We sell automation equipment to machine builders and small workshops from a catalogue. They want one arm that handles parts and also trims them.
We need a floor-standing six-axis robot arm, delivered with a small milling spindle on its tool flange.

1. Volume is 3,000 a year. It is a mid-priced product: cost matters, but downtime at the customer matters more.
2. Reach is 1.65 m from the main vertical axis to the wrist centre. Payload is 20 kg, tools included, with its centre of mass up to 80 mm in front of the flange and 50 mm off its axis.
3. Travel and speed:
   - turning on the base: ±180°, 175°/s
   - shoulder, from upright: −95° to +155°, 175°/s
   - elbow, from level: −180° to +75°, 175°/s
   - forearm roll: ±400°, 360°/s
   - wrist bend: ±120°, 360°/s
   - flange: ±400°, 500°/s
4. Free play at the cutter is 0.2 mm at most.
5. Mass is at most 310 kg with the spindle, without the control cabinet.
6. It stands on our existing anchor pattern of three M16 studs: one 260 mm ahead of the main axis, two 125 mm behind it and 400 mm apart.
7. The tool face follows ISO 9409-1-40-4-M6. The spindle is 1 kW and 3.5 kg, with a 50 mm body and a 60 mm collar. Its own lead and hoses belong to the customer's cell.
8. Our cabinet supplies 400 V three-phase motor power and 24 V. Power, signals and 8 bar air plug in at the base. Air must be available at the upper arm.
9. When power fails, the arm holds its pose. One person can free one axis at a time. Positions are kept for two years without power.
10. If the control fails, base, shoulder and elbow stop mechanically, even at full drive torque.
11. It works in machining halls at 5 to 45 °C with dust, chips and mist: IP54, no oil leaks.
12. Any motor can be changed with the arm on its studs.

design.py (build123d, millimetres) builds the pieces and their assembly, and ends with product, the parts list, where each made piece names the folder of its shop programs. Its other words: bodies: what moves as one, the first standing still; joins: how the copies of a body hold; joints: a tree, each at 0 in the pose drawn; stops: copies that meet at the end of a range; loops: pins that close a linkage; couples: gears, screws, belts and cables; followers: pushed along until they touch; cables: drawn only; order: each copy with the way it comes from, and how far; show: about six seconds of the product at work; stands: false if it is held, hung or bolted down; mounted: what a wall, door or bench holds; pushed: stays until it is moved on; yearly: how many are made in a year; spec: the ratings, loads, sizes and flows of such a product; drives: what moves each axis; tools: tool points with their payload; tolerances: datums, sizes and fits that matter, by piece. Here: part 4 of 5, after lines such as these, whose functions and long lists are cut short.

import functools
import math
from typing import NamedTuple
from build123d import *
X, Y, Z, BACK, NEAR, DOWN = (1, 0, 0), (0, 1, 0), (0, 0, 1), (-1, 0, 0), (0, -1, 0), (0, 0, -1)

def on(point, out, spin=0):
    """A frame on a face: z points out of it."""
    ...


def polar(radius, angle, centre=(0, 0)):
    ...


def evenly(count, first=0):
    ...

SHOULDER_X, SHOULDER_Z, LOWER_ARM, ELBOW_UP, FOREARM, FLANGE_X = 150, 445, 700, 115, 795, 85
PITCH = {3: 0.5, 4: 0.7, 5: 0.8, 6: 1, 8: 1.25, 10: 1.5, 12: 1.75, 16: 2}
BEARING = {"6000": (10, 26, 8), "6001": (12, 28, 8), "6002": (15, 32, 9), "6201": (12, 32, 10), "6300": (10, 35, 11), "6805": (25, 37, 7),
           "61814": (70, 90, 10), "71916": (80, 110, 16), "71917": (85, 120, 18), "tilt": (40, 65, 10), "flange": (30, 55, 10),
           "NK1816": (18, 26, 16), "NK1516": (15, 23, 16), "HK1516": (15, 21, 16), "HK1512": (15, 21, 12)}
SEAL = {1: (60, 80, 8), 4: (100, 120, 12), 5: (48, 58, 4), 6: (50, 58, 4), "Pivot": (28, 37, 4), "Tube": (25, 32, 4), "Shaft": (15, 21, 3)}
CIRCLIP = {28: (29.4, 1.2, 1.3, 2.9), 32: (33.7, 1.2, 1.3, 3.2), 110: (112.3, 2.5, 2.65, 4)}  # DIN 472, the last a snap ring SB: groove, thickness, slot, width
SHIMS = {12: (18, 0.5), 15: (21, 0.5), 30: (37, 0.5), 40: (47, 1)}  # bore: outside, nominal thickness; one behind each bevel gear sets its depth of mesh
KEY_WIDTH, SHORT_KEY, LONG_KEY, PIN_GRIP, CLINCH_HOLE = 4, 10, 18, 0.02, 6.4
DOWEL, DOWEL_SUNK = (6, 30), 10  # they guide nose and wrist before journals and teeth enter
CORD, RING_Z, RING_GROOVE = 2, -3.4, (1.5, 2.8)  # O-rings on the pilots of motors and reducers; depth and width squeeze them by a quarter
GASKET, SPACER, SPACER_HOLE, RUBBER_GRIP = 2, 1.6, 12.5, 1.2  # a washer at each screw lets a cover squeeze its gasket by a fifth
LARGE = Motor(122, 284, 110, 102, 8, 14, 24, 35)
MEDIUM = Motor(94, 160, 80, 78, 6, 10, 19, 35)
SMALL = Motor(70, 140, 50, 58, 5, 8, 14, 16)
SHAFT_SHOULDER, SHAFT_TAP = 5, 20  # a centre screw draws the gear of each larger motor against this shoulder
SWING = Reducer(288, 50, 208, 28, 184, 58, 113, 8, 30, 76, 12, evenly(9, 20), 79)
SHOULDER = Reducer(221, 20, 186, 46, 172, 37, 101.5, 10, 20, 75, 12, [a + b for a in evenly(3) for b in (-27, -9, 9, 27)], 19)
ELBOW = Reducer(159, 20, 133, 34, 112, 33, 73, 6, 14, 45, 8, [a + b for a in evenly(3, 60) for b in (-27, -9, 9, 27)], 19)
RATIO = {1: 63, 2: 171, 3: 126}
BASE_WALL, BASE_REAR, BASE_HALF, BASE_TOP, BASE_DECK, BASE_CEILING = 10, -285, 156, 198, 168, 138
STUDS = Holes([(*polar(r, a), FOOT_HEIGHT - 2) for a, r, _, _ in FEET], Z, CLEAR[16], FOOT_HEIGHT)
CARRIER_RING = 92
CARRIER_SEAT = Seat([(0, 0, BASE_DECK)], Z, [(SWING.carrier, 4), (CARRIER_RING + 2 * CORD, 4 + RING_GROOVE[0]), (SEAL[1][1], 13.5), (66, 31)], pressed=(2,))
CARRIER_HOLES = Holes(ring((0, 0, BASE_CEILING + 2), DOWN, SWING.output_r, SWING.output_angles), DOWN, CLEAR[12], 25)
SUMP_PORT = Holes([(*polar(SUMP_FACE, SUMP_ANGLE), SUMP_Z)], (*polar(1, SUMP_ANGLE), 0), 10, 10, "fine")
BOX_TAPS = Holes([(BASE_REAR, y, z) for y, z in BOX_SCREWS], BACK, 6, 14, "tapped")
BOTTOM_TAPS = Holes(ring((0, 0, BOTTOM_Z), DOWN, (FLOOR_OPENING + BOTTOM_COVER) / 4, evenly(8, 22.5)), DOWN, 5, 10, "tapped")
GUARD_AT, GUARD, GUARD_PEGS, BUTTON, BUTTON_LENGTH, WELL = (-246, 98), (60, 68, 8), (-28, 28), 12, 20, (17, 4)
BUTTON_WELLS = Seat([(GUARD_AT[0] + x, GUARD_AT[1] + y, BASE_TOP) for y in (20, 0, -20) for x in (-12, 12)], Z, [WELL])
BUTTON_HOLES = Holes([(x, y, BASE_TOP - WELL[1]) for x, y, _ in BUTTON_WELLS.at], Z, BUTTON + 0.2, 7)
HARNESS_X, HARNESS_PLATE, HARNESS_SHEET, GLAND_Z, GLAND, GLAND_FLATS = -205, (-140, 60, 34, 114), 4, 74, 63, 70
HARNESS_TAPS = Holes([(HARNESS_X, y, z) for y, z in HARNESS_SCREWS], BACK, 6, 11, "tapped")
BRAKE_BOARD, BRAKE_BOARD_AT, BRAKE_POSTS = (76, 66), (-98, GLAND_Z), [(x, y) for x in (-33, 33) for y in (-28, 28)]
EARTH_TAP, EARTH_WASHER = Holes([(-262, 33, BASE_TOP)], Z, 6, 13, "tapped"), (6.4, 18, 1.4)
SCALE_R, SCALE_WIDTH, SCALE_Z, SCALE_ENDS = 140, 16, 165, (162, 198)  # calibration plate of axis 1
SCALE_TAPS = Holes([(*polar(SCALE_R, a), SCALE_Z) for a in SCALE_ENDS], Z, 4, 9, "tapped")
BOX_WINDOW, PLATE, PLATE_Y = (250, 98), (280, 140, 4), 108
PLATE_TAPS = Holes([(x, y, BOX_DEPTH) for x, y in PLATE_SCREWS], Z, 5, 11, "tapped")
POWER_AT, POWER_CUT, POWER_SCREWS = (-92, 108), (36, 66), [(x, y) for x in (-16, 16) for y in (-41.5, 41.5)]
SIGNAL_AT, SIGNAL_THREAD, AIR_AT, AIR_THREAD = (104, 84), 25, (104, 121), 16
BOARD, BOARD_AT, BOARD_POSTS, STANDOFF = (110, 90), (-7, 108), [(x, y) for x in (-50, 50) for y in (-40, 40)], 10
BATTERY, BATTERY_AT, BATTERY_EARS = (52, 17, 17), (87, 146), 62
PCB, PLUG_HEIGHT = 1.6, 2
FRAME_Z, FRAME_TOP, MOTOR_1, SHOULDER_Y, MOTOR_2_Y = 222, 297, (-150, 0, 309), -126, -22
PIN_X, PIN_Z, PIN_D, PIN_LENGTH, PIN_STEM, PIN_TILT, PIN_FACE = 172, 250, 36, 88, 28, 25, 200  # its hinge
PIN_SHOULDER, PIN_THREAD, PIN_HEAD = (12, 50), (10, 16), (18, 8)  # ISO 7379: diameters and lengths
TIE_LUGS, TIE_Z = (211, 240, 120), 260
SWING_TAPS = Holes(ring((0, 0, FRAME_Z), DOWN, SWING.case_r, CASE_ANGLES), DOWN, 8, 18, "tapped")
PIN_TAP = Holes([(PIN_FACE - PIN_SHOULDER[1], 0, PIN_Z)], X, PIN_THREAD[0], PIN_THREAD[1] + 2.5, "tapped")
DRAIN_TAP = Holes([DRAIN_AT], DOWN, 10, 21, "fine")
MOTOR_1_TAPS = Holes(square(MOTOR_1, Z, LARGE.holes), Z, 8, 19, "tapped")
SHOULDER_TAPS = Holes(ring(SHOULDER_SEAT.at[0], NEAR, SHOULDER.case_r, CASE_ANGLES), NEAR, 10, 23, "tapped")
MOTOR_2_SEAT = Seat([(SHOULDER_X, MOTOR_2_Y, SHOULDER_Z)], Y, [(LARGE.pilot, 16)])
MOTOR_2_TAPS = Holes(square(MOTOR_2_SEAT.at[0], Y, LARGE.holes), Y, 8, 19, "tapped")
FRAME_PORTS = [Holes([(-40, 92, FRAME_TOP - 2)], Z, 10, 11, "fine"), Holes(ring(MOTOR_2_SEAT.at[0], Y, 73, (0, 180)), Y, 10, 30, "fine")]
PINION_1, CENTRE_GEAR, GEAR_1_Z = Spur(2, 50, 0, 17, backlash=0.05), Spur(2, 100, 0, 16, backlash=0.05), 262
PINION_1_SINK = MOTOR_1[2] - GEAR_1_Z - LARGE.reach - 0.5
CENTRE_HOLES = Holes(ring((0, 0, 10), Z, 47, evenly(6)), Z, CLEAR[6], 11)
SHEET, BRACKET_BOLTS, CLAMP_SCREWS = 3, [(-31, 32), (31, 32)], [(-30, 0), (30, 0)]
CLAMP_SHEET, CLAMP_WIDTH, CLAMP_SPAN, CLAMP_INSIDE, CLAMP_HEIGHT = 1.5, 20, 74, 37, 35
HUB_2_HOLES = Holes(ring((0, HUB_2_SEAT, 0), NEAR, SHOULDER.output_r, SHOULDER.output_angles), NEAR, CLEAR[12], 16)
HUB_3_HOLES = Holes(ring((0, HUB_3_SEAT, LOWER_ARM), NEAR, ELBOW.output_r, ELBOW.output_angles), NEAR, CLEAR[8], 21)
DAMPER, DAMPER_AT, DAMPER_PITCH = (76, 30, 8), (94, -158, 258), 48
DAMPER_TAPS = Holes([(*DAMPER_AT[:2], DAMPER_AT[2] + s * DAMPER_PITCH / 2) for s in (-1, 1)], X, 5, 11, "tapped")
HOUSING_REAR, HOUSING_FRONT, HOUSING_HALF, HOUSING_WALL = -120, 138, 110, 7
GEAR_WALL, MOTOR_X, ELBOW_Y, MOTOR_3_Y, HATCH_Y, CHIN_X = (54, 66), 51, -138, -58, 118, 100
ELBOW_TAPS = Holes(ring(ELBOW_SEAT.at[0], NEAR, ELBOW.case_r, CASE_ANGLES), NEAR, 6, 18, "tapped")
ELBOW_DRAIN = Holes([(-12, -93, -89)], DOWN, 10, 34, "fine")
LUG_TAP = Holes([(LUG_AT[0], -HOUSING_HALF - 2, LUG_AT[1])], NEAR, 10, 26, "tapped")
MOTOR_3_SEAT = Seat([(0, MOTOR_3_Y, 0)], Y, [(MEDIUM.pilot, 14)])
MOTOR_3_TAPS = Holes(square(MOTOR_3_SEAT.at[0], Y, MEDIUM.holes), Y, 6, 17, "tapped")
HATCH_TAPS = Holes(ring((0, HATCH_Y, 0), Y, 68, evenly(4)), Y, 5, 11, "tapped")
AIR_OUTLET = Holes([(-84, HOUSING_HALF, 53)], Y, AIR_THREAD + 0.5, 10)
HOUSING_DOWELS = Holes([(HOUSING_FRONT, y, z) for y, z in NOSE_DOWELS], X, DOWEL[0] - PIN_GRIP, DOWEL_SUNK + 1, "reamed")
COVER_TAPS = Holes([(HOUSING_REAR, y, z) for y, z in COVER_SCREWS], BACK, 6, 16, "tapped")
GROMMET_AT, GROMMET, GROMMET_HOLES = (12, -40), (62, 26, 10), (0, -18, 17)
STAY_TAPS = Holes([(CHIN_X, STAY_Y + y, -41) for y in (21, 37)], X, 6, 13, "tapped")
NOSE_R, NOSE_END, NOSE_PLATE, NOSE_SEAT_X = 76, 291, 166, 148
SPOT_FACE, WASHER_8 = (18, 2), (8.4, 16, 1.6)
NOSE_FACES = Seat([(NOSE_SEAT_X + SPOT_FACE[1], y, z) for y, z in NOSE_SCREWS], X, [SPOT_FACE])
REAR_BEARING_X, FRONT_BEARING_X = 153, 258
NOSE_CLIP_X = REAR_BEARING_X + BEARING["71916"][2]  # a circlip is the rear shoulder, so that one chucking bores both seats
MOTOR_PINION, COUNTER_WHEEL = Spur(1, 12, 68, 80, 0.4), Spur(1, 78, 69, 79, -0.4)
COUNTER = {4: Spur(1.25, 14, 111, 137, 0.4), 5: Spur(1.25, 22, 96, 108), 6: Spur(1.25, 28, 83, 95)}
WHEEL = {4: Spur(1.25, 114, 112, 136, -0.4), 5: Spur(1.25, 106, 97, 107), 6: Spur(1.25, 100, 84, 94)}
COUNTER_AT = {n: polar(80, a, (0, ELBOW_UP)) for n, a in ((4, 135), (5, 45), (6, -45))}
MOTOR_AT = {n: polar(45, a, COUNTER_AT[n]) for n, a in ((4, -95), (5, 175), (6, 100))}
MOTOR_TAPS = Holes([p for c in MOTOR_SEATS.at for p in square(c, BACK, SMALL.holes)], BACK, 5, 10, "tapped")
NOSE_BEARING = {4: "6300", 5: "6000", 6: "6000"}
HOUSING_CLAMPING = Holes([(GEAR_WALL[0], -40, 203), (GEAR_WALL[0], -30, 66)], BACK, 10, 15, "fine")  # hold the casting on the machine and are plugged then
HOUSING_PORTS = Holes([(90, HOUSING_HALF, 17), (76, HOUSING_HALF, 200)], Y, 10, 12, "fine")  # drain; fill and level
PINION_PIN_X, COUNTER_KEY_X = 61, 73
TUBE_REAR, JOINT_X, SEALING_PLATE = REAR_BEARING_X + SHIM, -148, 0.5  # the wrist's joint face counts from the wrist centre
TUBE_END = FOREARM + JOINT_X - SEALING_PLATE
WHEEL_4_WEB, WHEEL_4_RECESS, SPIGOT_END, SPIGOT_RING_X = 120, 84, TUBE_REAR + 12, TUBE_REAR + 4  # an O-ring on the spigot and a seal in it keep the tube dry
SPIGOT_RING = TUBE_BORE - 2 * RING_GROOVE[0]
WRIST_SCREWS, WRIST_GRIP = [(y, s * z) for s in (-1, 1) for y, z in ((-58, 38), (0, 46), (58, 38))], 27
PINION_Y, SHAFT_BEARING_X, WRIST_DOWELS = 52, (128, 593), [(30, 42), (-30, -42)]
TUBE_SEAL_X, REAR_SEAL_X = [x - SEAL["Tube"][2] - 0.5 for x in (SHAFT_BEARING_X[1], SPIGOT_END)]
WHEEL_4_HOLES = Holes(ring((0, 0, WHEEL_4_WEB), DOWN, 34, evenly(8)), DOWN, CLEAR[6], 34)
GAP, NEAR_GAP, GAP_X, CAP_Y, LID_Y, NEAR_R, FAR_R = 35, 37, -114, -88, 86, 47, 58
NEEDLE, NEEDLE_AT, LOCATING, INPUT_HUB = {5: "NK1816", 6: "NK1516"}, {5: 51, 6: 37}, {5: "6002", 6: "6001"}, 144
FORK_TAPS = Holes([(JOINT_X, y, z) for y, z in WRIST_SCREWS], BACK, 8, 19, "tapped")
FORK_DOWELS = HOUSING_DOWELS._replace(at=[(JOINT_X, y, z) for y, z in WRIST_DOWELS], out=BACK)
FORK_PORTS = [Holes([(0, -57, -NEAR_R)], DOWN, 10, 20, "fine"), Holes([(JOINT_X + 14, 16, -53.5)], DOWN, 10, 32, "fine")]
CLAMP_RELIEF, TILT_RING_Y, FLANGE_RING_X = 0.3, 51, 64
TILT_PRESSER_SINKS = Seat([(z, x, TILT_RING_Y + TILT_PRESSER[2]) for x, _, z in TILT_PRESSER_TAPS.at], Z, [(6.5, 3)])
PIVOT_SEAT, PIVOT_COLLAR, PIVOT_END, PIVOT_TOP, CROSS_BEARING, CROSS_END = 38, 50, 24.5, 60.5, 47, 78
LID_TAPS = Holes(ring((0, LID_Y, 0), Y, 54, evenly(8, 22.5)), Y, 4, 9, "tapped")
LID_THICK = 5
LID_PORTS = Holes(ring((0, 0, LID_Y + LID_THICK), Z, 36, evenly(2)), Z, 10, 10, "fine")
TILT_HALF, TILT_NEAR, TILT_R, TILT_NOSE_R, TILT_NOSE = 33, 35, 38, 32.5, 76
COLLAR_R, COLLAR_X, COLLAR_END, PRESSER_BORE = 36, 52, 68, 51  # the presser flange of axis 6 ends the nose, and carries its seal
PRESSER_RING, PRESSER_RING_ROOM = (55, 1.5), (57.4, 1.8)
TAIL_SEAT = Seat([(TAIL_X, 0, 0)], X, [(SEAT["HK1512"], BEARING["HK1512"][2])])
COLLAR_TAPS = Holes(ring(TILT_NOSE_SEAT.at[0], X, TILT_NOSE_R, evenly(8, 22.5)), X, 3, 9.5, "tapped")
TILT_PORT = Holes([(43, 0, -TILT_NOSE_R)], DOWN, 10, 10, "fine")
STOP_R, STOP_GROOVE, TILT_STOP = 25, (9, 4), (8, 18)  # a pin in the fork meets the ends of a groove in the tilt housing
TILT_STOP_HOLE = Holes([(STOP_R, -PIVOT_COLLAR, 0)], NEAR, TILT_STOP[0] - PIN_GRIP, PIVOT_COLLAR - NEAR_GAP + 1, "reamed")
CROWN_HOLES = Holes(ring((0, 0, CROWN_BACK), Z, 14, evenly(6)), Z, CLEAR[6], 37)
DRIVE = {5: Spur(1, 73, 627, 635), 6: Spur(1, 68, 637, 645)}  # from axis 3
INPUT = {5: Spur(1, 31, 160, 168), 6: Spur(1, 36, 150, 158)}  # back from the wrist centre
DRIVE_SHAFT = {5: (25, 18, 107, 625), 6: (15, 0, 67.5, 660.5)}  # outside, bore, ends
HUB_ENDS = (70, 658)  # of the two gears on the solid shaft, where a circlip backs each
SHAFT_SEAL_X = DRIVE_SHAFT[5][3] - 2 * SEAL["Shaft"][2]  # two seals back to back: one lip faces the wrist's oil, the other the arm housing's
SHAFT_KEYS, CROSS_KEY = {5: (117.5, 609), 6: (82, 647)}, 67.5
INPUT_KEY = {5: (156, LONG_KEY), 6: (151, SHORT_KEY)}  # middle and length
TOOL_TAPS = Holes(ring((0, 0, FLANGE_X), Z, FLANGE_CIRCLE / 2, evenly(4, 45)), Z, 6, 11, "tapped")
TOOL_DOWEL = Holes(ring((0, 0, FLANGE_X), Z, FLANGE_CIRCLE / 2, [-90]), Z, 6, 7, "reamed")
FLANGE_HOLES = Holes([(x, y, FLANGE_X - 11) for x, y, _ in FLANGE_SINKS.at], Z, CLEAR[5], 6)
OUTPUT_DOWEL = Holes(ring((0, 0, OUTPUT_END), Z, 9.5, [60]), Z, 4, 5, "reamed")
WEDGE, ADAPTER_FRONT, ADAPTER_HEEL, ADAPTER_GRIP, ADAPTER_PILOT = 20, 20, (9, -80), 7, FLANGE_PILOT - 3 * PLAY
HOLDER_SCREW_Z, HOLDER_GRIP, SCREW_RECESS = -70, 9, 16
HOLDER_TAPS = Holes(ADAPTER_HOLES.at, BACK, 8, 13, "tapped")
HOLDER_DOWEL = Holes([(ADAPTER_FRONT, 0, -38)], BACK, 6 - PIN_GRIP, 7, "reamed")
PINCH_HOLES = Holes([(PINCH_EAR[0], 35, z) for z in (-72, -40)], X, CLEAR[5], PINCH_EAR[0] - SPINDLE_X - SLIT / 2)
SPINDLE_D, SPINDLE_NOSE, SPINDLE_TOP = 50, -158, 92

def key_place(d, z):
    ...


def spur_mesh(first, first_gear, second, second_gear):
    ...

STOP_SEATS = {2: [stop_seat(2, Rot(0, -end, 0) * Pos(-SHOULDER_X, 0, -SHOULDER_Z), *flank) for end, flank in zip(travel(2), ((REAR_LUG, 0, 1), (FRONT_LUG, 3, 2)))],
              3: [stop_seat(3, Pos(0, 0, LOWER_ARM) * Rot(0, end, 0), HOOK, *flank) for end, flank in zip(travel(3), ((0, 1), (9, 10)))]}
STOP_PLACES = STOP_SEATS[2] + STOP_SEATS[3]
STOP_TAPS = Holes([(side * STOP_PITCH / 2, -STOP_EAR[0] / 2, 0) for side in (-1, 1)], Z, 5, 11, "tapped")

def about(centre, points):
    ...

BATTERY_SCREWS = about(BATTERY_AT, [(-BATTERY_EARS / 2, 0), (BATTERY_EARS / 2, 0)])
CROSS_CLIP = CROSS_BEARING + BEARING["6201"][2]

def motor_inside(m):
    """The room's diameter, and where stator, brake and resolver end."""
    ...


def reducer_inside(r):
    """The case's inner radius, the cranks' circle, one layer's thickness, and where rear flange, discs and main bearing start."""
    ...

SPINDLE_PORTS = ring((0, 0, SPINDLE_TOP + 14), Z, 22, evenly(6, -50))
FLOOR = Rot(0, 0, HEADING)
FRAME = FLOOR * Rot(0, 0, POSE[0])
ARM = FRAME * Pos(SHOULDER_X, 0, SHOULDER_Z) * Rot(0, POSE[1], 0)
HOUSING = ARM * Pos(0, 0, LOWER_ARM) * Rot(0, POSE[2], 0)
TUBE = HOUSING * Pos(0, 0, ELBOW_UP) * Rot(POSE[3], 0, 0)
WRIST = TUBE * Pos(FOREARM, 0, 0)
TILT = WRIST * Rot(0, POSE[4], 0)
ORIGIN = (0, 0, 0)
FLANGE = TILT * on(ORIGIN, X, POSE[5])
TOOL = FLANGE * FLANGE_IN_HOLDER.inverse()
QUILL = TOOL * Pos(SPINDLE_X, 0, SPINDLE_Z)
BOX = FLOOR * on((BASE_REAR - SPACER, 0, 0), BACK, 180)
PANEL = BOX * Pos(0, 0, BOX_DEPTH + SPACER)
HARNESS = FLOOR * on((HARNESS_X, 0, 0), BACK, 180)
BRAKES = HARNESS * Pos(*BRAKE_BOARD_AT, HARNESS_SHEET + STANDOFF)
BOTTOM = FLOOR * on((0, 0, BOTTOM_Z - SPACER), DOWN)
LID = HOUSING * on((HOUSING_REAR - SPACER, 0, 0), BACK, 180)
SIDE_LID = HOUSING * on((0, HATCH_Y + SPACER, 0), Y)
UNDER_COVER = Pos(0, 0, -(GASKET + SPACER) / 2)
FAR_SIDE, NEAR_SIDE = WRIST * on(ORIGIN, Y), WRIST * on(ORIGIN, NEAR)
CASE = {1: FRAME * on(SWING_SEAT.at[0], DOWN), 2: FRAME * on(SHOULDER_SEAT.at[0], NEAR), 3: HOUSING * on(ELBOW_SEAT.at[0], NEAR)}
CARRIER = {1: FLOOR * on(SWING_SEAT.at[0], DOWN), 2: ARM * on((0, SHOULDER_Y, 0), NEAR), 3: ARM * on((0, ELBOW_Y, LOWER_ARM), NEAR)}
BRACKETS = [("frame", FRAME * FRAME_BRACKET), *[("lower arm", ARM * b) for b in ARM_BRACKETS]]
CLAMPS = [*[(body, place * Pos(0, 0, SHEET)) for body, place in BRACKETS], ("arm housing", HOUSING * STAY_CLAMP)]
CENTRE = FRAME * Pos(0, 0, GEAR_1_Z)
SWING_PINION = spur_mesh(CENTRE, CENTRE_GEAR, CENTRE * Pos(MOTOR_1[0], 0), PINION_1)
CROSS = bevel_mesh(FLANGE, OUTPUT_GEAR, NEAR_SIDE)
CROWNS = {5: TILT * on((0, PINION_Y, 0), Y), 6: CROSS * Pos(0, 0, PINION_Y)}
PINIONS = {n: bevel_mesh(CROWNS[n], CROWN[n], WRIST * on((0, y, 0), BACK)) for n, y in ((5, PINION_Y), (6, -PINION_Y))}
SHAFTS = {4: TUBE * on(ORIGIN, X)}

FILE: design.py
SHAFTS |= {n: spur_mesh(PINIONS[n] * on((0, 0, FOREARM), DOWN), INPUT[n], SHAFTS[4], DRIVE[n]) for n in (5, 6)}

COUNTERS = {n: spur_mesh(SHAFTS[n], WHEEL[n], HOUSING * on((0, *COUNTER_AT[n]), X), COUNTER[n]) for n in SHAFTS}
MOTOR_PINIONS = {n: spur_mesh(COUNTERS[n], COUNTER_WHEEL, HOUSING * on((0, *MOTOR_AT[n]), X), MOTOR_PINION) for n in SHAFTS}
MOTORS = {1: FRAME * on(MOTOR_1, Z), 2: FRAME * on(MOTOR_2_SEAT.at[0], Y, -90), 3: HOUSING * on(MOTOR_3_SEAT.at[0], Y, -90)}
MOTORS |= {n: HOUSING * on((MOTOR_X, *MOTOR_AT[n]), BACK) for n in SHAFTS}
ROTORS = MOTORS | {1: SWING_PINION * Pos(0, 0, MOTOR_1[2] - GEAR_1_Z)} | {n: MOTOR_PINIONS[n] * on((0, 0, MOTOR_X), DOWN) for n in SHAFTS}

COPIES = {}  # piece: [(body, place), ...]
PIECES = {}


def stand(name, body, *places):
    COPIES.setdefault(name, []).extend((body, place) for place in places)


def made(name, material, finish, *where):
    PIECES[name] = {"folder": name.lower().replace(" ", "_"), "material": material, "finish": finish}
    stand(name, *where)


def bought(name, sold_as, *where, **data):
    PIECES[name] = {"bought": sold_as, **data}
    stand(name, *where)


def o_ring(bore, *where):
    bought(f"O-ring {bore:g}", f"ORING {bore:g}x{CORD}", *where)


def thread(male, d, start, end, pitch=None, at=(0, 0)):
    return {"male": male, "d": d, "pitch": pitch or PITCH[d], "from": [*at, start], "to": [*at, end]}


def over(frame, holes, height=0):
    """Places at a height over each mouth."""
    return [frame * on(p, holes.out) * Pos(0, 0, height) for p in holes.at]


def up(place, z):
    return place * Pos(0, 0, z)


def under(place, z=0, at=(0, 0)):
    return place * on((*at, z), DOWN)


def across(place, x, z):
    return place * on((x, 0, z), X, 90)


def keyed(body, shaft, d, z, length=LONG_KEY):
    sold_as = f"parallel key DIN6885 A {KEY_WIDTH} x {KEY_WIDTH} x {length}, steel C45"
    bought("Wrist key" if length == LONG_KEY else "Wheel key", sold_as, body, shaft * key_place(d, z), material="steel C45", finish=STEEL, grams=round(0.12 * length, 1))


def shimmed(bore, body, *places):
    outside, thick = SHIMS[bore]
    sold_as = f"shim ring {bore} x {outside} x {thick}, from a set in steps of 0.01"
    bought(f"Shim {bore}", sold_as, body, *places, material="steel", finish=STEEL, grams=round(0.0062 * (outside ** 2 - bore ** 2) * thick, 1))


WHITE, BLACK, RUBBER, STEEL, ZINC = "#f1f1ee paint", "black paint", "black rubber", "ground steel", "zinc steel"
IRON, ALLOY, DIE_CAST, GEAR_STEEL, SHAFT_STEEL = "ductile iron", "aluminium A356", "aluminium A380", "case-hardening steel 16MnCr5", "alloy steel 42CrMo4"
BILLET, SHEET_STEEL = "aluminium 6061-T6", "steel DC01"

made("Base", IRON, WHITE, "base", FLOOR)
made("Connector box", DIE_CAST, BLACK, "base", BOX)
made("Box gasket", "rubber NBR", RUBBER, "base", BOX * UNDER_COVER)
made("Connector plate", SHEET_STEEL, BLACK, "base", PANEL)
made("Button guard", "rubber NBR", RUBBER, "base", FLOOR * Pos(*GUARD_AT, BASE_TOP))
made("Measurement board", "FR4", "green plastic", "base", under(PANEL, -STANDOFF, BOARD_AT))
made("Brake board", "FR4", "green plastic", "base", BRAKES)
made("Harness plate", SHEET_STEEL, ZINC, "base", HARNESS)
made("Bottom cover", SHEET_STEEL, WHITE, "base", BOTTOM)
made("Bottom gasket", "rubber NBR", RUBBER, "base", BOTTOM * UNDER_COVER)
made("Calibration plate", SHEET_STEEL, BLACK, "base", FLOOR * Pos(0, 0, SCALE_Z))
made("Frame", IRON, WHITE, "frame", FRAME)
made("Cable tube", "steel C45", STEEL, "frame", FRAME)
made("Tube grommet", "rubber NBR", RUBBER, "frame", under(FRAME, FRAME_TOP + 3))
made("Stop pin", "structural steel S355", ZINC, "stop pin", FRAME * Pos(PIN_X, 0, PIN_Z))
made("Centre gear", GEAR_STEEL, STEEL, "centre gear", CENTRE)
made("Swing pinion", GEAR_STEEL, STEEL, "rotor 1", SWING_PINION)
made("Lower arm", IRON, WHITE, "lower arm", ARM)
made("Damper", "rubber NBR", RUBBER, "lower arm", ARM * on(DAMPER_AT, X, 90))
for n, name in ((2, "Stop damper"), (3, "Elbow stop damper")):
    made(name, "rubber NBR", RUBBER, "lower arm", *[ARM * place for place in STOP_SEATS[n]])
made("Frame bracket", SHEET_STEEL, WHITE, *BRACKETS[0])
for where in BRACKETS[1:]:
    made("Cable bracket", SHEET_STEEL, WHITE, *where)
for where in CLAMPS:
    made("Cable clamp", SHEET_STEEL, WHITE, *where)
made("Arm housing", ALLOY, WHITE, "arm housing", HOUSING)
made("Nose", ALLOY, WHITE, "arm housing", HOUSING)
made("Rear cover", DIE_CAST, WHITE, "arm housing", LID)
made("Cover gasket", "rubber NBR", "grey rubber", "arm housing", LID * UNDER_COVER)
made("Motor hatch", SHEET_STEEL, WHITE, "arm housing", SIDE_LID)
made("Cable stay", SHEET_STEEL, WHITE, "arm housing", HOUSING)
made("Grommet", "rubber NBR", RUBBER, "arm housing", HOUSING * on((CHIN_X - GROMMET[2], *GROMMET_AT), X))
made("Forearm tube", IRON, WHITE, "forearm", TUBE)
made("Sealing plate", SHEET_STEEL, ZINC, "forearm", TUBE * on((TUBE_END, 0, 0), X))
made("Fork", IRON, WHITE, "forearm", WRIST)
made("Wrist cover", BILLET, WHITE, "forearm", FAR_SIDE)
made("Wrist cap", BILLET, WHITE, "forearm", NEAR_SIDE)
made("Pivot sleeve", SHAFT_STEEL, STEEL, "forearm", NEAR_SIDE)
made("Tilt housing", IRON, WHITE, "tilt", TILT)
made("Seal sleeve", SHAFT_STEEL, STEEL, "tilt", FAR_SIDE)
made("Axis 5 presser flange", "steel C45", "steel", "forearm", FAR_SIDE)
made("Axis 6 presser flange", "steel C45", WHITE, "tilt", TILT * on(ORIGIN, X))
made("Cross shaft", GEAR_STEEL, STEEL, "cross shaft", CROSS)
made("Output gear", GEAR_STEEL, STEEL, "flange", FLANGE)
made("Tool flange", SHAFT_STEEL, STEEL, "flange", FLANGE)
made("Spindle adapter", BILLET, "aluminium", "flange", TOOL)
made("Spindle clamp", BILLET, "aluminium", "flange", TOOL)
for n in (4, 5, 6):
    made("Motor pinion", GEAR_STEEL, STEEL, f"rotor {n}", MOTOR_PINIONS[n])
    made("Counter wheel", GEAR_STEEL, STEEL, f"countershaft {n}", COUNTERS[n])
    made(f"Axis {n} countershaft", GEAR_STEEL, STEEL, f"countershaft {n}", COUNTERS[n])
    made(f"Axis {n} wheel", GEAR_STEEL, STEEL, "forearm" if n == 4 else f"wheel {n}", SHAFTS[n])
    bought("Pinion pin", "coiled spring pin ISO 8750, 3 x 14", f"rotor {n}", across(MOTOR_PINIONS[n], -7, PINION_PIN_X), material="spring steel", finish="blackened spring steel", grams=0.6)
    keyed(f"countershaft {n}", COUNTERS[n], 12, COUNTER_KEY_X, SHORT_KEY)
for n in (5, 6):
    made(f"Axis {n} drive shaft", "hardened shaft steel", STEEL, f"drive shaft {n}", SHAFTS[n])
    made(f"Axis {n} drive gear", GEAR_STEEL, STEEL, f"drive shaft {n}", SHAFTS[n])
    made(f"Axis {n} input gear", GEAR_STEEL, STEEL, f"pinion {n}", PINIONS[n])
    made(f"Axis {n} pinion shaft", GEAR_STEEL, STEEL, f"pinion {n}", PINIONS[n])
    made(f"Axis {n} crown wheel", GEAR_STEEL, STEEL, "tilt" if n == 5 else "crown wheel", CROWNS[n])
made("Preload shim", SHEET_STEEL, "steel", "forearm", up(SHAFTS[4], REAR_BEARING_X))
made("Plate gasket", "rubber NBR", RUBBER, "base", PANEL * UNDER_COVER)
made("Hatch gasket", "rubber NBR", "grey rubber", "arm housing", SIDE_LID * UNDER_COVER)
for body, place in CLAMPS:
    made("Clamp liner", "rubber NBR", RUBBER, body, place * on((0, CLAMP_WIDTH / 2, CLAMP_HEIGHT / 2), NEAR, -90 if body == "lower arm" else 90))
    bought("Clinch nut", "CLINCH M5", body, *[under(place, -SHEET, p) for p in CLAMP_SCREWS])
for body, frame, holes in (("base", FLOOR, BOX_TAPS), ("base", BOX, PLATE_TAPS), ("arm housing", HOUSING, COVER_TAPS), ("arm housing", HOUSING, HATCH_TAPS), ("base", FLOOR, BOTTOM_TAPS)):
    bought("Gasket spacer", "ISO7089 M6", body, *over(frame, holes))
DAMPER_SCREWS = over(ARM, DAMPER_TAPS) + [p for place in STOP_PLACES for p in over(ARM * place, STOP_TAPS)]
bought("Damper bush", "flanged compression limiter for M5, 7 x 3", "lower arm", *DAMPER_SCREWS, material="steel", finish=ZINC, grams=0.7)
for n in (5, 6):
    for z in SHAFT_KEYS[n]:
        keyed(f"drive shaft {n}", SHAFTS[n], DRIVE_SHAFT[n][0], z)
for n in (5, 6):
    journal, _, width = BEARING[LOCATING[n]]
    keyed(f"pinion {n}", PINIONS[n], journal, *INPUT_KEY[n])
    shimmed(journal, f"pinion {n}", up(PINIONS[n], INPUT_HUB - width - SHIMS[journal][1]))
keyed("cross shaft", CROSS, BEARING["6201"][0], CROSS_KEY)
shimmed(12, "cross shaft", up(CROSS, CROSS_BEARING - SHIMS[12][1]), up(CROSS, CROSS_CLIP))
shimmed(30, "flange", up(FLANGE, TILT_NOSE - 22 - SHIMS[30][1]))
shimmed(40, "tilt", up(CROWNS[5], -SHIMS[40][1]))
bought("Tilt stop", "hardened dowel pin 8 m6 x 18, steel, ISO 8734", "forearm", *over(WRIST, TILT_STOP_HOLE, -TILT_STOP[1] - 0.5), material="hardened steel, 60 HRC", finish=STEEL, grams=7)

# name, size, axes, rating, grams
MOTOR_KINDS = [("Large motor", LARGE, (1, 2), "3.5 kW, 11 N m", 15000), ("Elbow motor", MEDIUM, (3,), "1.5 kW, 4.5 N m", 5500), ("Wrist motor", SMALL, (4, 5, 6), "0.7 kW, 1.8 N m", 2600)]
MOTOR_PARTS = {"case": ("aluminium", WHITE, 0.26), "lid": ("aluminium", WHITE, 0.01), "stator": ("steel", "copper", 0.33), "rotor": ("steel", STEEL, 0.22), "brake": ("steel", "blackened steel", 0.13), "resolver": ("steel", "brass", 0.03)}
for name, m, axes, rating, grams in MOTOR_KINDS:
    sold_as = f"AC servo motor 400 V, {rating}, 6000 rpm at most, with shaft seal, 24 V brake, resolver and thermistor"
    for n in axes:
        link = "frame" if n < 3 else "arm housing"
        for part, (material, finish, share) in MOTOR_PARTS.items():
            where = (f"rotor {n}", ROTORS[n]) if part == "rotor" else (link, MOTORS[n])
            tapped = {"threads": [thread(False, m.screw, -m.reach, SHAFT_TAP - m.reach)]} if part == "rotor" and m != SMALL else {}
            bought(f"{name} {part}", sold_as, *where, material=material, finish=finish, grams=share * grams, **tapped)
        bought(f"{name} bearing", sold_as, link, up(MOTORS[n], 2), up(MOTORS[n], motor_inside(m)[2]), material="steel", finish=STEEL, grams=0.01 * grams)
        o_ring(m.pilot - 2 * RING_GROOVE[0], link, up(MOTORS[n], RING_Z))

# axis: name, size, the case's body, the carrier's body, rating, grams of case, carrier, disc, crankshaft, bearing, seal and input
REDUCER_KINDS = {1: ("Swing reducer", SWING, "frame", "base", 1200, (12600, 8000, 1180, 260, 380, 35, 800)),
                 2: ("Shoulder reducer", SHOULDER, "frame", "lower arm", 1225, (3700, 7600, 1300, 430, 350, 30, 350)),
                 3: ("Elbow reducer", ELBOW, "arm housing", "lower arm", 410, (2500, 2500, 350, 145, 180, 20, 230))}
for n, (name, r, case_body, carrier_body, rating, grams) in REDUCER_KINDS.items():
    sold_as = f"cycloidal reducer {rating} N m, ratio {RATIO[n]}, with main bearings and oil seal"
    _, cranks, layer, rear, discs, front = reducer_inside(r)
    steel = {"material": "steel", "finish": STEEL}
    tapped = [thread(False, r.output_screw, r.output, r.output - 2 * r.output_screw + 1, at=polar(r.output_r, a)) for a in r.output_angles]
    tapped += [thread(False, 10, r.output, r.output - 12, 1)] if r == ELBOW else []
    o_ring(r.pilot - 2 * RING_GROOVE[0], case_body, up(CASE[n], RING_Z))
    bought(f"{name} case", sold_as, case_body, CASE[n], material="steel", finish=WHITE, grams=grams[0])
    bought(f"{name} carrier", sold_as, carrier_body, CARRIER[n], **steel, grams=grams[1], threads=tapped)
    bought(f"{name} disc", sold_as, carrier_body, up(CARRIER[n], discs), up(CARRIER[n], discs + layer) * Rot(0, 0, 180), **steel, grams=grams[2])
    bought(f"{name} crankshaft", sold_as, carrier_body, *[CARRIER[n] * Pos(*polar(cranks, a)) for a in evenly(3)], **steel, grams=grams[3])
    bought(f"{name} bearing", sold_as, case_body, up(CASE[n], rear), up(CASE[n], front), **steel, grams=grams[4])
    bought(f"{name} seal", sold_as, case_body, under(CASE[n], front + layer + 5.5), material="rubber FKM", finish=RUBBER, grams=grams[5])
    if n == 1:
        tapped = [thread(False, 6, FRAME_Z - GEAR_1_Z, -r.back - 2, at=p[:2]) for p in CENTRE_HOLES.at]
        bought(f"{name} input", sold_as, "centre gear", CASE[n], **steel, grams=grams[6], threads=tapped)
        for side, body, weight in (("outer", carrier_body, 110), ("inner", "centre gear", 50)):  # the centre gear's lower bearing comes fitted, under the crank gears
            bought(f"{name} {side} ring", sold_as, body, up(CARRIER[n], rear), **steel, grams=weight)
    else:
        bought(f"{name} input", sold_as, f"rotor {n}", CASE[n] * Rot(0, 0, 90), **steel, grams=grams[6])

# size, the outer ring's body and seat, the inner ring's body and seat, place
BEARINGS = [
    *[("6000", "arm housing", "Arm housing", f"countershaft {n}", f"Axis {n} countershaft", up(COUNTERS[n], GEAR_WALL[1] - 8)) for n in COUNTERS],
    *[(NOSE_BEARING[n], "arm housing", "Nose", f"countershaft {n}", f"Axis {n} countershaft", up(COUNTERS[n], HOUSING_FRONT)) for n in COUNTERS],
    ("61814", "frame", "Frame", "centre gear", "Centre gear", up(CENTRE, CENTRE_GEAR.end + 1)),
    ("71916", "arm housing", "Nose", "forearm", "Forearm tube", up(SHAFTS[4], REAR_BEARING_X)),
    ("71917", "arm housing", "Nose", "forearm", "Forearm tube", up(SHAFTS[4], FRONT_BEARING_X)),
    *[("6805", "forearm", seat, "drive shaft 5", "Axis 5 drive shaft", up(SHAFTS[5], x)) for seat, x in zip(("Axis 4 wheel", "Forearm tube"), SHAFT_BEARING_X)],
    ("6805", "tilt", "Tilt housing", "forearm", "Pivot sleeve", up(NEAR_SIDE, PIVOT_END)),
    ("6002", "wheel 5", "Axis 5 wheel", "drive shaft 6", "Axis 6 drive shaft", up(SHAFTS[6], WHEEL[5].start)),
    ("6002", "drive shaft 5", "Axis 5 drive gear", "drive shaft 6", "Axis 6 drive shaft", up(SHAFTS[6], DRIVE[5].end - BEARING["6002"][2])),
    *[(size, "forearm", "Fork", f"pinion {n}", f"Axis {n} pinion shaft", up(PINIONS[n], INPUT_HUB - BEARING[size][2])) for n, size in LOCATING.items()],
    ("6201", "forearm", "Pivot sleeve", "cross shaft", "Cross shaft", up(CROSS, CROSS_BEARING)),
    ("tilt", "forearm", "Fork", "tilt", "Axis 5 crown wheel", up(FAR_SIDE, TILT_RING_Y - BEARING["tilt"][2])),
    ("flange", "tilt", "Tilt housing", "flange", "Output gear", up(FLANGE, FLANGE_RING_X - BEARING["flange"][2])),
]
BEARING_FITS = []
for size, outer_body, outer_seat, inner_body, inner_seat, place in BEARINGS:
    d, outside, width = BEARING[size]
    kind = {"6": f"deep groove ball bearing {size}", "7": f"angular contact ball bearing {size}"}.get(size[0], "crossed roller bearing")
    for side, body, seat, share in (("outer", outer_body, outer_seat, 0.0034), ("inner", inner_body, inner_seat, 0.0016)):
        name = f"Bearing {size} {side} ring"
        data = {} if size[:2] in ("60", "62", "68") else {"material": "bearing steel", "finish": STEEL, "grams": round(share * (outside ** 2 - d ** 2) * width)}
        bought(name, f"{kind}, {d} x {outside} x {width}" if data else f"BEARING {size}", body, place, **data)
        if "countershaft" not in seat:
            BEARING_FITS.append([f"{name}-{len(COPIES[name])}", f"{seat}-1", "press"])
for size, body, seat, place in (*[(NEEDLE[n], "forearm", "Fork", up(PINIONS[n], NEEDLE_AT[n])) for n in PINIONS], ("HK1516", "forearm", "Pivot sleeve", up(NEAR_SIDE, PIVOT_END)),
                                ("HK1512", "tilt", "Tilt housing", *over(TILT, TAIL_SEAT, -BEARING["HK1512"][2]))):
    d, outside, width = BEARING[size]
    kind = f"drawn cup needle bearing {size}" if size[0] == "H" else f"needle roller bearing NK{d}/{width}"
    bought(f"Bearing {size}", f"{kind}, {d} x {outside} x {width}", body, place, material="bearing steel", finish=STEEL, grams=round(0.0042 * (outside ** 2 - d ** 2) * width))
    BEARING_FITS.append([f"Bearing {size}-1", f"{seat}-1", "press"])

for n, body, place in ((1, "base", FLOOR * Pos(0, 0, BASE_DECK - CARRIER_SEAT.steps[2][1])), (4, "arm housing", under(SHAFTS[4], NOSE_END)),
                       (5, "forearm", up(FAR_SIDE, GAP)), (6, "tilt", under(FLANGE, TILT_NOSE - 0.5)), ("Pivot", "tilt", under(NEAR_SIDE, TILT_NEAR + 0.5)),
                       ("Tube", "forearm", up(SHAFTS[4], TUBE_SEAL_X)), ("Tube", "forearm", under(SHAFTS[4], REAR_SEAL_X + SEAL["Tube"][2])),
                       *[("Shaft", "drive shaft 5", facing(SHAFTS[5], SHAFT_SEAL_X + SEAL["Shaft"][2])) for facing in (up, under)]):
    d, outside, width = SEAL[n]
    bought(f"{n} seal" if isinstance(n, str) else f"Axis {n} seal", f"rotary shaft seal {d} x {outside} x {width}, FKM", body, place, material="rubber FKM", finish=RUBBER, grams=round(0.001 * (outside ** 2 - d ** 2) * width))
for size, body, places in ((28, "forearm", [up(PINIONS[6], INPUT_HUB)]), (32, "forearm", [up(PINIONS[5], INPUT_HUB), up(NEAR_SIDE, CROSS_CLIP)])):
    groove, thick, slot, width = CIRCLIP[size]
    bought(f"Circlip {size}", f"bore circlip DIN 472 {size} x {thick}, groove {groove} x {slot}", body, *places, material="spring steel", finish="blackened spring steel", grams=round(0.018 * groove * thick * width, 1), flexible=True)
SPRING_RING = {"material": "spring steel", "finish": "blackened spring steel", "flexible": True}
bought("Nose circlip", "bore snap ring SB 110 x 2.5, a circlip without eyes", "arm housing", up(SHAFTS[4], NOSE_CLIP_X), **SPRING_RING, grams=26)
bought("Shaft circlip", "shaft snap ring SW 15 x 1.2, a circlip without eyes", "drive shaft 6", under(SHAFTS[6], HUB_ENDS[0]), up(SHAFTS[6], HUB_ENDS[1]), **SPRING_RING, grams=0.7)
bought("Presser O-ring", "ORING {}x{}".format(*PRESSER_RING), "tilt", up(FLANGE, COLLAR_END + (CLAMP_RELIEF - PRESSER_RING_ROOM[1]) / 2))
bought("Cover O-ring", "ORING 96.8x2", "forearm", up(FAR_SIDE, LID_Y - 3.7))
o_ring(SPIGOT_RING, "forearm", up(SHAFTS[4], SPIGOT_RING_X))
o_ring(CARRIER_RING, "base", FLOOR * Pos(0, 0, BASE_DECK - CARRIER_SEAT.steps[1][1] + RING_GROOVE[0] / 2))
for name, body, frame, holes in (("Nose dowel", "arm housing", HOUSING, HOUSING_DOWELS), ("Wrist dowel", "forearm", WRIST, FORK_DOWELS)):
    bought(name, "ISO2338 {}x{}".format(*DOWEL), body, *over(frame, holes, -DOWEL_SUNK))
bought("Flange dowel", "ISO2338 4x14", "flange", *over(FLANGE, OUTPUT_DOWEL, -5))
bought("Tool dowel", "ISO2338 6x12", "flange", *over(FLANGE, TOOL_DOWEL, -6), *over(TOOL, HOLDER_DOWEL, -6))
PLUG_NAME, PLUG = "taper screw plug DIN906 M10x1, steel, hexagon socket 5", {"material": "mild steel S235", "finish": ZINC, "grams": 3.9, "threads": [thread(True, 10, 0, -8, 1)]}
bought("Oil plug", PLUG_NAME, "frame", *[p for port in FRAME_PORTS for p in over(FRAME, port)], **PLUG)
stand("Oil plug", "arm housing", *over(HOUSING, HOUSING_PORTS), *over(HOUSING, ELBOW_DRAIN))
stand("Oil plug", "lower arm", up(CARRIER[3], ELBOW.output))
stand("Oil plug", "forearm", *over(FAR_SIDE, LID_PORTS), *[p for port in FORK_PORTS for p in over(WRIST, port)])
stand("Oil plug", "tilt", *over(TILT, TILT_PORT))
stand("Oil plug", "base", *over(FLOOR, SUMP_PORT))
bought("Hole plug", PLUG_NAME, "arm housing", *over(HOUSING, HOUSING_CLAMPING), **PLUG)
bought("Drain coupling", "self-closing oil drain coupling, taper thread M10x1", "frame", *over(FRAME, DRAIN_TAP), material="steel", finish=WHITE, grams=45, threads=[thread(True, 10, 0, -9, 1)])
bought("Cable tie", "cable tie 3.6 x 150", "frame", *[FRAME * Rot(0, 0, a) for a in TIE_LUGS], material="PA6", finish="white plastic", grams=0.5)
bought("Floor stud", "ROD M16x62", "base", *[FLOOR * Pos(x, y, 62) for x, y, _ in STUDS.at])
bought("Floor washer", "ISO7089 M16", "base", *over(FLOOR, STUDS))
bought("Floor nut", "ISO4032 M16", "base", *over(FLOOR, STUDS, 3))
bought("Nose washer", "hardened washer M8, 8.4 x 16 x 1.6, 300 HV", "arm housing", *over(HOUSING, NOSE_FACES, -SPOT_FACE[1]), material="hardened steel", finish=WHITE, grams=1.8)
bought("Wrist washer", "ISO7089 M8", "forearm", *over(WRIST, FORK_TAPS, WRIST_GRIP + SEALING_PLATE), finish=WHITE)
SHAFT_ENDS = [*[(f"pinion {n}", up(PINIONS[n], INPUT[n].end)) for n in PINIONS], ("cross shaft", up(CROSS, CROSS_END))]
for where in SHAFT_ENDS:
    bought("End washer", "wide washer M4, 4.3 x 20 x 1.25", *where, material="steel", finish=ZINC, grams=2.9)
bought("Pinion washer", "washer DIN440 M8, 9 x 28 x 3", "rotor 1", under(SWING_PINION, PINION_1_SINK), material="steel", finish=ZINC, grams=13)
FACE = up(PANEL, PLATE[2])
bought("Power socket", "heavy-duty connector size 10 B, 37 crimp pins: a double module of 20 for 500 V 16 A and a module of 17 for 160 V 10 A; earth bar with four terminals, bulkhead housing with gasket",
       "base", FACE * Pos(*POWER_AT), material="aluminium", finish="dark grey paint", grams=210)
bought("Signal socket", "circular connector M25, 8 pins, 60 V 4 A, with panel seal", "base", FACE * Pos(*SIGNAL_AT), material="brass", finish="nickel", grams=60, threads=[thread(True, SIGNAL_THREAD, 0, -16, 1.5)])
bought("Signal nut", "panel nut M25x1.5", "base", under(PANEL, 0, SIGNAL_AT), material="brass", finish="nickel", grams=10, threads=[thread(False, SIGNAL_THREAD, 0, 4, 1.5)])
bought("Air fitting", "bulkhead air fitting M16x1.5, 8 bar, with panel seal", "base", FACE * Pos(*AIR_AT), material="brass", finish="brass", grams=45, threads=[thread(True, AIR_THREAD, 0, -16, 1.5)])
bought("Air nut", "panel nut M16x1.5", "base", under(PANEL, 0, AIR_AT), material="brass", finish="brass", grams=5, threads=[thread(False, AIR_THREAD, 0, 4, 1.5)])
bought("Air cap", "dust cap 13", "base", FACE * Pos(*AIR_AT, 22), material="TPE", finish="red plastic", grams=1)
OUTLET = over(HOUSING, AIR_OUTLET)[0]
for name, place in (("Air fitting", OUTLET), ("Air nut", under(OUTLET, -HOUSING_WALL - 1)), ("Air cap", up(OUTLET, 22))):
    stand(name, "arm housing", place)
bought("Earth washer", "serrated contact washer M6, 6.4 x 18 x 1.4", "base", *over(FLOOR, EARTH_TAP), material="steel", finish=WHITE, grams=2.4)
bought("Earth nut", "ISO4032 M6", "base", under(over(FLOOR, EARTH_TAP)[0], -BASE_WALL))
bought("Battery", "lithium backup battery pack 3.6 V 2.4 Ah with protection and plug", "base", under(PANEL, 0, BATTERY_AT), material="ABS", finish="blue plastic", grams=28)
bought("Harness gland", "split cable gland M63x1.5 with a slit insert for seven lines", "base", HARNESS * Pos(0, GLAND_Z, HARNESS_SHEET), material="PA6", finish="black plastic", grams=95, threads=[thread(True, GLAND, 0, -12, 1.5)])
bought("Gland nut", "lock nut M63x1.5", "base", under(HARNESS, 0, (0, GLAND_Z)) * Rot(0, 0, 90), material="PA6", finish="black plastic", grams=8, threads=[thread(False, GLAND, 0, 6, 1.5)])
bought("Brake button", "panel push button 12 mm, momentary, flush, IP67, 2 A inductive at 24 V DC, with lead and plug", "base", *over(FLOOR, BUTTON_HOLES),
       material="stainless steel", finish="stainless steel", grams=9, threads=[thread(True, BUTTON, 0, -12, 1)])
bought("Button nut", "panel nut M12x1", "base", *[under(p, -BASE_WALL) for p in over(FLOOR, BUTTON_WELLS)], material="brass", finish="nickel", grams=1.4, threads=[thread(False, BUTTON, 0, 3, 1)])
POSTS = [under(PANEL, 0, p) for p in about(BOARD_AT, BOARD_POSTS)] + [BRAKES * Pos(*p, -STANDOFF) for p in BRAKE_POSTS]

bought("Standoff", "male-female hexagon standoff M3 x 10 + 4, brass", "base", *POSTS, material="brass", finish="brass", grams=2, threads=[thread(True, 3, 0, -PLATE[2]), thread(False, 3, STANDOFF, 3)])
SPINDLE_UNIT = "high-frequency milling spindle 50 mm, 1 kW, 60000 rpm, with collet"
bought("Spindle", SPINDLE_UNIT, "flange", QUILL, material="stainless steel", finish="polished stainless steel", grams=3400)
bought("Collet", SPINDLE_UNIT, "flange", QUILL, material="steel", finish=STEEL, grams=50)
bought("Cutter", "carbide router bit 3 mm, shank 6", "flange", QUILL, material="steel", finish=STEEL, grams=11)
bought("Red port cap", "dust cap 7, red", "flange", *[QUILL * Pos(p) for p in SPINDLE_PORTS[1::2]], material="TPE", finish="red plastic", grams=0.4)
bought("Blue port cap", "dust cap 7, blue", "flange", QUILL * Pos(SPINDLE_PORTS[0]), material="TPE", finish="blue plastic", grams=0.4)
bought("Plug cap", "dust cap 18", "flange", up(QUILL, SPINDLE_TOP + 20), material="TPE", finish="black plastic", grams=2)

SCREWS = {}  # class 12.9 in the joints, 8.8 on covers and brackets; thread locker on all, which also seals the through holes


def screwed(name, d, length, body, places, finish=ZINC, standard="ISO4762"):
    SCREWS[name] = standard, d, length
    bought(name, f"{standard} M{d}x{length}", body, *places, finish=finish)


screwed("Carrier screw", 12, 45, "base", over(FLOOR, CARRIER_HOLES))
screwed("Box screw", 6, 20, "base", over(FLOOR, BOX_TAPS, SPACER + 6))
screwed("Bottom screw", 5, 12, "base", over(FLOOR, BOTTOM_TAPS, SPACER + SHEET))
screwed("Harness screw", 6, 12, "base", over(FLOOR, HARNESS_TAPS, HARNESS_SHEET))
screwed("Plate screw", 5, 12, "base", over(BOX, PLATE_TAPS, SPACER + PLATE[2]))
screwed("Socket screw", 4, 8, "base", [FACE * Pos(*p, 4) for p in about(POWER_AT, POWER_SCREWS)])
screwed("Board screw", 3, 6, "base", [up(p, STANDOFF + PCB) for p in POSTS] + [under(PANEL, -2, p) for p in BATTERY_SCREWS])
screwed("Scale screw", 4, 10, "base", over(FLOOR, SCALE_TAPS, SHEET), "blackened steel")
screwed("Earth screw", 6, 20, "base", over(FLOOR, EARTH_TAP, EARTH_WASHER[2]), WHITE, "ISO4017")
screwed("Swing case screw", 8, 45, "frame", over(FRAME, SWING_TAPS, SWING.case_grip))
screwed("Centre gear screw", 6, 20, "centre gear", over(CENTRE, CENTRE_HOLES))
bought("Stop pin screw", "shoulder screw 12 x 50, M10, ISO 7379, 12.9", "frame", *over(FRAME, PIN_TAP), material="alloy steel 12.9", finish=WHITE, grams=67,
       threads=[thread(True, PIN_THREAD[0], 0, -PIN_THREAD[1])])
screwed("Swing pinion screw", 8, 20, "rotor 1", [under(SWING_PINION, PINION_1_SINK - 3)])
screwed("Shoulder input screw", 8, 60, "rotor 2", [up(CASE[2], reducer_inside(SHOULDER)[4] - 1)])
screwed("Elbow input screw", 6, 45, "rotor 3", [up(CASE[3], reducer_inside(ELBOW)[4] - 1)])
screwed("Large motor screw", 8, 30, "frame", over(FRAME, MOTOR_1_TAPS, LARGE.flange) + over(FRAME, MOTOR_2_TAPS, LARGE.flange), WHITE)
screwed("Shoulder case screw", 10, 40, "frame", over(FRAME, SHOULDER_TAPS, SHOULDER.case_grip), WHITE)
screwed("Shoulder hub screw", 12, 35, "lower arm", over(ARM, HUB_2_HOLES), WHITE)
screwed("Elbow hub screw", 8, 30, "lower arm", over(ARM, HUB_3_HOLES), WHITE)
screwed("Damper screw", 5, 12, "lower arm", [up(p, 3) for p in DAMPER_SCREWS])
for body, place in BRACKETS:
    screwed("Bracket screw", 8, 12, body, [place * Pos(*p, SHEET) for p in BRACKET_BOLTS[body == "frame":]], WHITE, "ISO4017")
for body, place in CLAMPS:
    screwed("Clamp screw", 5, 8, body, [place * Pos(*p, CLAMP_SHEET) for p in CLAMP_SCREWS], WHITE)
screwed("Elbow case screw", 6, 30, "arm housing", over(HOUSING, ELBOW_TAPS, ELBOW.case_grip), WHITE)
screwed("Elbow motor screw", 6, 25, "arm housing", over(HOUSING, MOTOR_3_TAPS, MEDIUM.flange))
screwed("Wrist motor screw", 5, 16, "arm housing", over(HOUSING, MOTOR_TAPS, SMALL.flange))
screwed("Hatch screw", 5, 12, "arm housing", over(HOUSING, HATCH_TAPS, SPACER + SHEET), WHITE)
screwed("Nose screw", 8, 40, "arm housing", over(HOUSING, NOSE_FACES, WASHER_8[2] - SPOT_FACE[1]), WHITE)
screwed("Cover screw", 6, 20, "arm housing", over(HOUSING, COVER_TAPS, SPACER + 6), WHITE)
screwed("Stay screw", 6, 12, "arm housing", over(HOUSING, STAY_TAPS, SHEET), WHITE)
screwed("Lug screw", 10, 16, "arm housing", over(HOUSING, LUG_TAP), WHITE, "ISO4017")
screwed("Tube screw", 6, 45, "forearm", over(SHAFTS[4], WHEEL_4_HOLES))
screwed("Wrist screw", 8, 40, "forearm", over(WRIST, FORK_TAPS, WRIST_GRIP + SEALING_PLATE + WASHER_8[2]), WHITE)
screwed("Wrist cover screw", 4, 12, "forearm", over(WRIST, LID_TAPS, LID_THICK), WHITE)
screwed("Axis 5 presser screw", 3, 10, "forearm", over(FAR_SIDE, TILT_PRESSER_SINKS, -TILT_PRESSER_SINKS.steps[0][1]))
screwed("Axis 6 presser screw", 3, 16, "tilt", over(TILT, COLLAR_TAPS, TILT_NOSE - COLLAR_END), WHITE)
screwed("Crown screw", 6, 45, "tilt", over(CROWNS[5], CROWN_HOLES))
for body, place in SHAFT_ENDS:
    screwed("End screw", 4, 10, body, [up(place, 1.25)])
screwed("Flange screw", 5, 16, "flange", over(FLANGE, FLANGE_HOLES))
screwed("Tool screw", 6, 16, "flange", over(FLANGE, TOOL_TAPS, ADAPTER_GRIP))
screwed("Holder screw", 8, 20, "flange", over(TOOL, HOLDER_TAPS, HOLDER_GRIP))
screwed("Pinch screw", 5, 25, "flange", over(TOOL, PINCH_HOLES))


# ======== Order of assembly

def each(name, *numbers):
    return [f"{name}-{k}" for k in numbers or range(1, len(COPIES[name]) + 1)]


def point(place, p=ORIGIN):
    return [round(v, 4) for v in (place * Pos(*p)).position]


def way(place, direction=Z):
    return [round(v, 7) for v in ((place * Pos(*direction)).position - place.position).normalized()]


def put(copies, direction=Z, travel=80):
    """A step that brings copies in along a direction of the first one's own frame."""
    copies = each(copies) if isinstance(copies, str) else copies
    name, _, number = copies[0].rpartition("-")
    return {"put": copies, "from": way(COPIES[name][int(number) - 1][1], direction), "travel": travel}


def threaded(copy, frame, *moves):
    """A step along several straight moves, from the copy's place outward."""
    return {"put": [copy], "path": [[round(v, 4) for v in (frame * Pos(*move)).position - frame.position] for move in moves]}


def drive_in(name, *numbers):
    return put(each(name, *numbers), Z, SCREWS[name][2] + 5)


def group(name, group_steps, frame, direction, travel):
    return [{"group": name, "steps": group_steps}, {"put": [f"@{name}"], "from": way(frame, direction), "travel": travel}]


def bearing(size, *numbers):
    return each(f"Bearing {size} outer ring", *numbers) + each(f"Bearing {size} inner ring", *numbers)


def motor(name, k):
    return [f"{name} {part}-{k}" for part in MOTOR_PARTS] + each(f"{name} bearing", 2 * k - 1, 2 * k)


def reducer(n):
    """Without its input gear."""
    return [copy for name in COPIES if name.startswith(REDUCER_KINDS[n][0]) and not name.endswith("input") for copy in each(name)]


def pilot_ring(unit, k=1):
    return put(each(f"O-ring {unit.pilot - 2 * RING_GROOVE[0]:g}", k), DOWN)


def clinched(k):
    """The sheet under clamp k, with its two nuts."""
    return [put([CLAMP_SHEETS[k]]), put(each("Clinch nut", 2 * k + 1, 2 * k + 2), Z, 10)]


def spacers(first, last):
    return put(each("Gasket spacer", *range(first, last + 1)), Z, 10)


def wrist_motor_steps(k):
    return [*group(f"wrist motor {k}", [put(motor("Wrist motor", k)), pilot_ring(SMALL, k), put(each("Motor pinion", k)), put(each("Pinion pin", k))], HOUSING, BACK, 220),
            drive_in("Wrist motor screw", *range(4 * k - 3, 4 * k + 1))]


def countershaft_steps(n):
    return group(f"countershaft {n}", [put(f"Axis {n} countershaft"), put(each("Wheel key", n - 3)), put(each("Counter wheel", n - 3), DOWN)], HOUSING, BACK, 120)


def key_step(copy, shaft, along):
    """A key comes along its shaft and drops into its seat."""
    return threaded(copy, shaft, (3, 0, 0), (0, 0, along))


def one_by_one(name, *numbers):
    return [put(each(name, k), Z, 20) for k in numbers]


def pinion_steps(n, key):
    """A tube over the bare shank presses the needle bearing's ring home; the ball bearing follows, pressed on both its rings."""
    k, (journal, outside, _) = n - 4, BEARING[LOCATING[n]]
    return [*group(f"pinion {n}", [put(f"Axis {n} pinion shaft"), put(f"Bearing {NEEDLE[n]}", Z, 150)], WRIST, BACK, 160),
            put(each(f"Shim {journal}", 1)), put(bearing(LOCATING[n], 3 if n == 5 else 1)), put(each(f"Circlip {outside}", 1)),
            key_step(key, PINIONS[n], 40), put(f"Axis {n} input gear"), put(each("End washer", k)), drive_in("End screw", k)]


CLAMP_SHEETS = each("Frame bracket") + each("Cable bracket") + each("Cable stay")
PANEL_STEPS = [
    put("Connector plate"), put("Power socket"), drive_in("Socket screw"), put("Signal socket"), put("Signal nut"), put(each("Air fitting", 1)), put(each("Air nut", 1)), put(each("Air cap", 1)),
    put("Battery"), drive_in("Board screw", 9, 10), put(each("Standoff", 1, 2, 3, 4)), put("Measurement board"), drive_in("Board screw", 1, 2, 3, 4)]
HARNESS_STEPS = [put("Harness plate"), put(each("Standoff", 5, 6, 7, 8)), put("Brake board"), drive_in("Board screw", 5, 6, 7, 8), put("Harness gland"), put("Gland nut")]
SWING_STEPS = [
    put(reducer(1)), pilot_ring(SWING),
    *group("centre gear", [put("Swing reducer input"), put("Centre gear"), drive_in("Centre gear screw"), put(bearing("61814"))], FRAME, Z, 60)]
FRAME_STEPS = [
    put("Frame"), put("Cable tube", DOWN, 170), *group("swing reducer", SWING_STEPS, FRAME, DOWN, 160), drive_in("Swing case screw"),
    put("Stop pin", DOWN), put("Stop pin screw"), put("Drain coupling"), put(each("Oil plug", 1)), put(each("Oil plug", 2, 3))]
LOWER_ARM_STEPS = [
    put("Lower arm"), *[step for k, damper in enumerate(each("Damper") + each("Stop damper") + each("Elbow stop damper"))
                        for step in (put([damper], Z, 30), put(each("Damper bush", 2 * k + 1, 2 * k + 2), Z, 30), drive_in("Damper screw", 2 * k + 1, 2 * k + 2))]]
# Each drive shaft goes in bare; its bearings follow from the ends, pressed on both their rings. Its far end is backed while a gear is pressed on.
DRIVE_SHAFT_STEPS = [
    put(each("Tube seal", 1)), *group("hollow drive shaft", [put("Axis 5 drive shaft"), put(each("Shaft seal", 2), DOWN), put(each("Shaft seal", 1))], TUBE, X, 570),
    put(bearing("6805", 2)), put(bearing("6805", 1), DOWN),
    key_step("Wrist key-2", SHAFTS[5], 60), put("Axis 5 drive gear"), key_step("Wrist key-1", SHAFTS[5], -40), put("Axis 5 wheel", DOWN),
    put("Axis 6 drive shaft", Z, 600), put(bearing("6002", 2)), put(bearing("6002", 1), DOWN),
    key_step("Wrist key-4", SHAFTS[6], 40), put("Axis 6 drive gear"), key_step("Wrist key-3", SHAFTS[6], -40), put("Axis 6 wheel", DOWN), *one_by_one("Shaft circlip", 1, 2)]
NOSE_STEPS = [
    put("Nose"), put("Nose circlip", DOWN), put(bearing("71917")), put("Axis 4 seal", DOWN), put("Forearm tube", X, 160), put(bearing("71916"), DOWN),
    put(bearing("6300"), DOWN), put(bearing("6000", 4), DOWN), put(bearing("6000", 5), DOWN), put("Preload shim", DOWN),
    *group("axis 4 wheel", [put("Axis 4 wheel"), put(each("Tube seal", 2), DOWN), put(f"O-ring {SPIGOT_RING:g}")], TUBE, BACK, 80), drive_in("Tube screw"),
    *DRIVE_SHAFT_STEPS, *countershaft_steps(4), *countershaft_steps(5), *countershaft_steps(6)]
TILT_STEPS = [
    put("Tilt housing"), put("Bearing HK1512", Z, 110), *group("output gear", [put("Output gear"), put("Shim 30"), put(bearing("flange"))], FLANGE, Z, 110),
    *group("presser flange", [put("Axis 6 presser flange"), put("Axis 6 seal", DOWN), put("Presser O-ring", DOWN)], FLANGE, Z, 30), drive_in("Axis 6 presser screw"),
    put("Tool flange"), put("Flange dowel"), drive_in("Flange screw"), *one_by_one("Oil plug", 12)]
# The sleeve is pressed in by its own end face, before its ball bearing and the crown wheel.
PIVOT_STEPS = [
    put("Cross shaft"), put(bearing("6805", 3)), put("Pivot seal", DOWN), put("Tilt stop"), *group("pivot", [put("Pivot sleeve"), put("Bearing HK1516", DOWN)], WRIST, NEAR, 90),
    put(each("Shim 12", 2)), put(bearing("6201")), put(each("Circlip 32", 2)), *pinion_steps(6, "Wheel key-4"),
    put(each("Shim 12", 3)), key_step("Wrist key-6", CROSS, 60), put("Axis 6 crown wheel"), put(each("End washer", 3)), drive_in("End screw", 3)]
WRIST_STEPS = [
    put("Fork"), put("Wrist dowel"), put("Axis 5 seal"), *group("tilt housing", TILT_STEPS, WRIST, X, 150), put("Seal sleeve"), put(bearing("tilt")),
    put("Axis 5 presser flange"), drive_in("Axis 5 presser screw"),
    *pinion_steps(5, "Wrist key-5"), put("Shim 40"), put("Axis 5 crown wheel"), drive_in("Crown screw"), *PIVOT_STEPS, put("Wrist cap"),
    *group("wrist cover", [put("Wrist cover"), put("Cover O-ring", DOWN)], WRIST, Y, 40), drive_in("Wrist cover screw"), *one_by_one("Oil plug", 8, 9, 10, 11)]
UPPER_ARM_STEPS = [
    put("Arm housing"), put(bearing("6000", 1), Z, 100), put(bearing("6000", 2), Z, 100), put(bearing("6000", 3), Z, 100), put("Nose dowel"),
    put(each("Air fitting", 2)), threaded("Air nut-2", HOUSING, (0, -40, 0), (0, 0, 60), (-200, 0, 0)), put(each("Air cap", 2)),
    *group("forearm", NOSE_STEPS, HOUSING, X, 120), put("Nose washer", Z, 30), drive_in("Nose screw"), *one_by_one("Hole plug", 1, 2), *one_by_one("Oil plug", 4, 5, 6),
    *wrist_motor_steps(1), *wrist_motor_steps(2), *wrist_motor_steps(3),
    *group("elbow reducer", [put(reducer(3)), pilot_ring(ELBOW), put(each("Oil plug", 7))], HOUSING, NEAR, 90), drive_in("Elbow case screw"),
    *group("elbow motor", [put(motor("Elbow motor", 1)), pilot_ring(MEDIUM), put("Elbow reducer input"), drive_in("Elbow input screw")], HOUSING, Y, 260), drive_in("Elbow motor screw"),
    drive_in("Lug screw"), put("Grommet")]
STAY_STEPS = [*clinched(3), {"put": each("Clamp liner", 4), "from": way(HOUSING, BACK), "travel": 40}, put(each("Cable clamp", 4), Z, 40), drive_in("Clamp screw", 7, 8)]
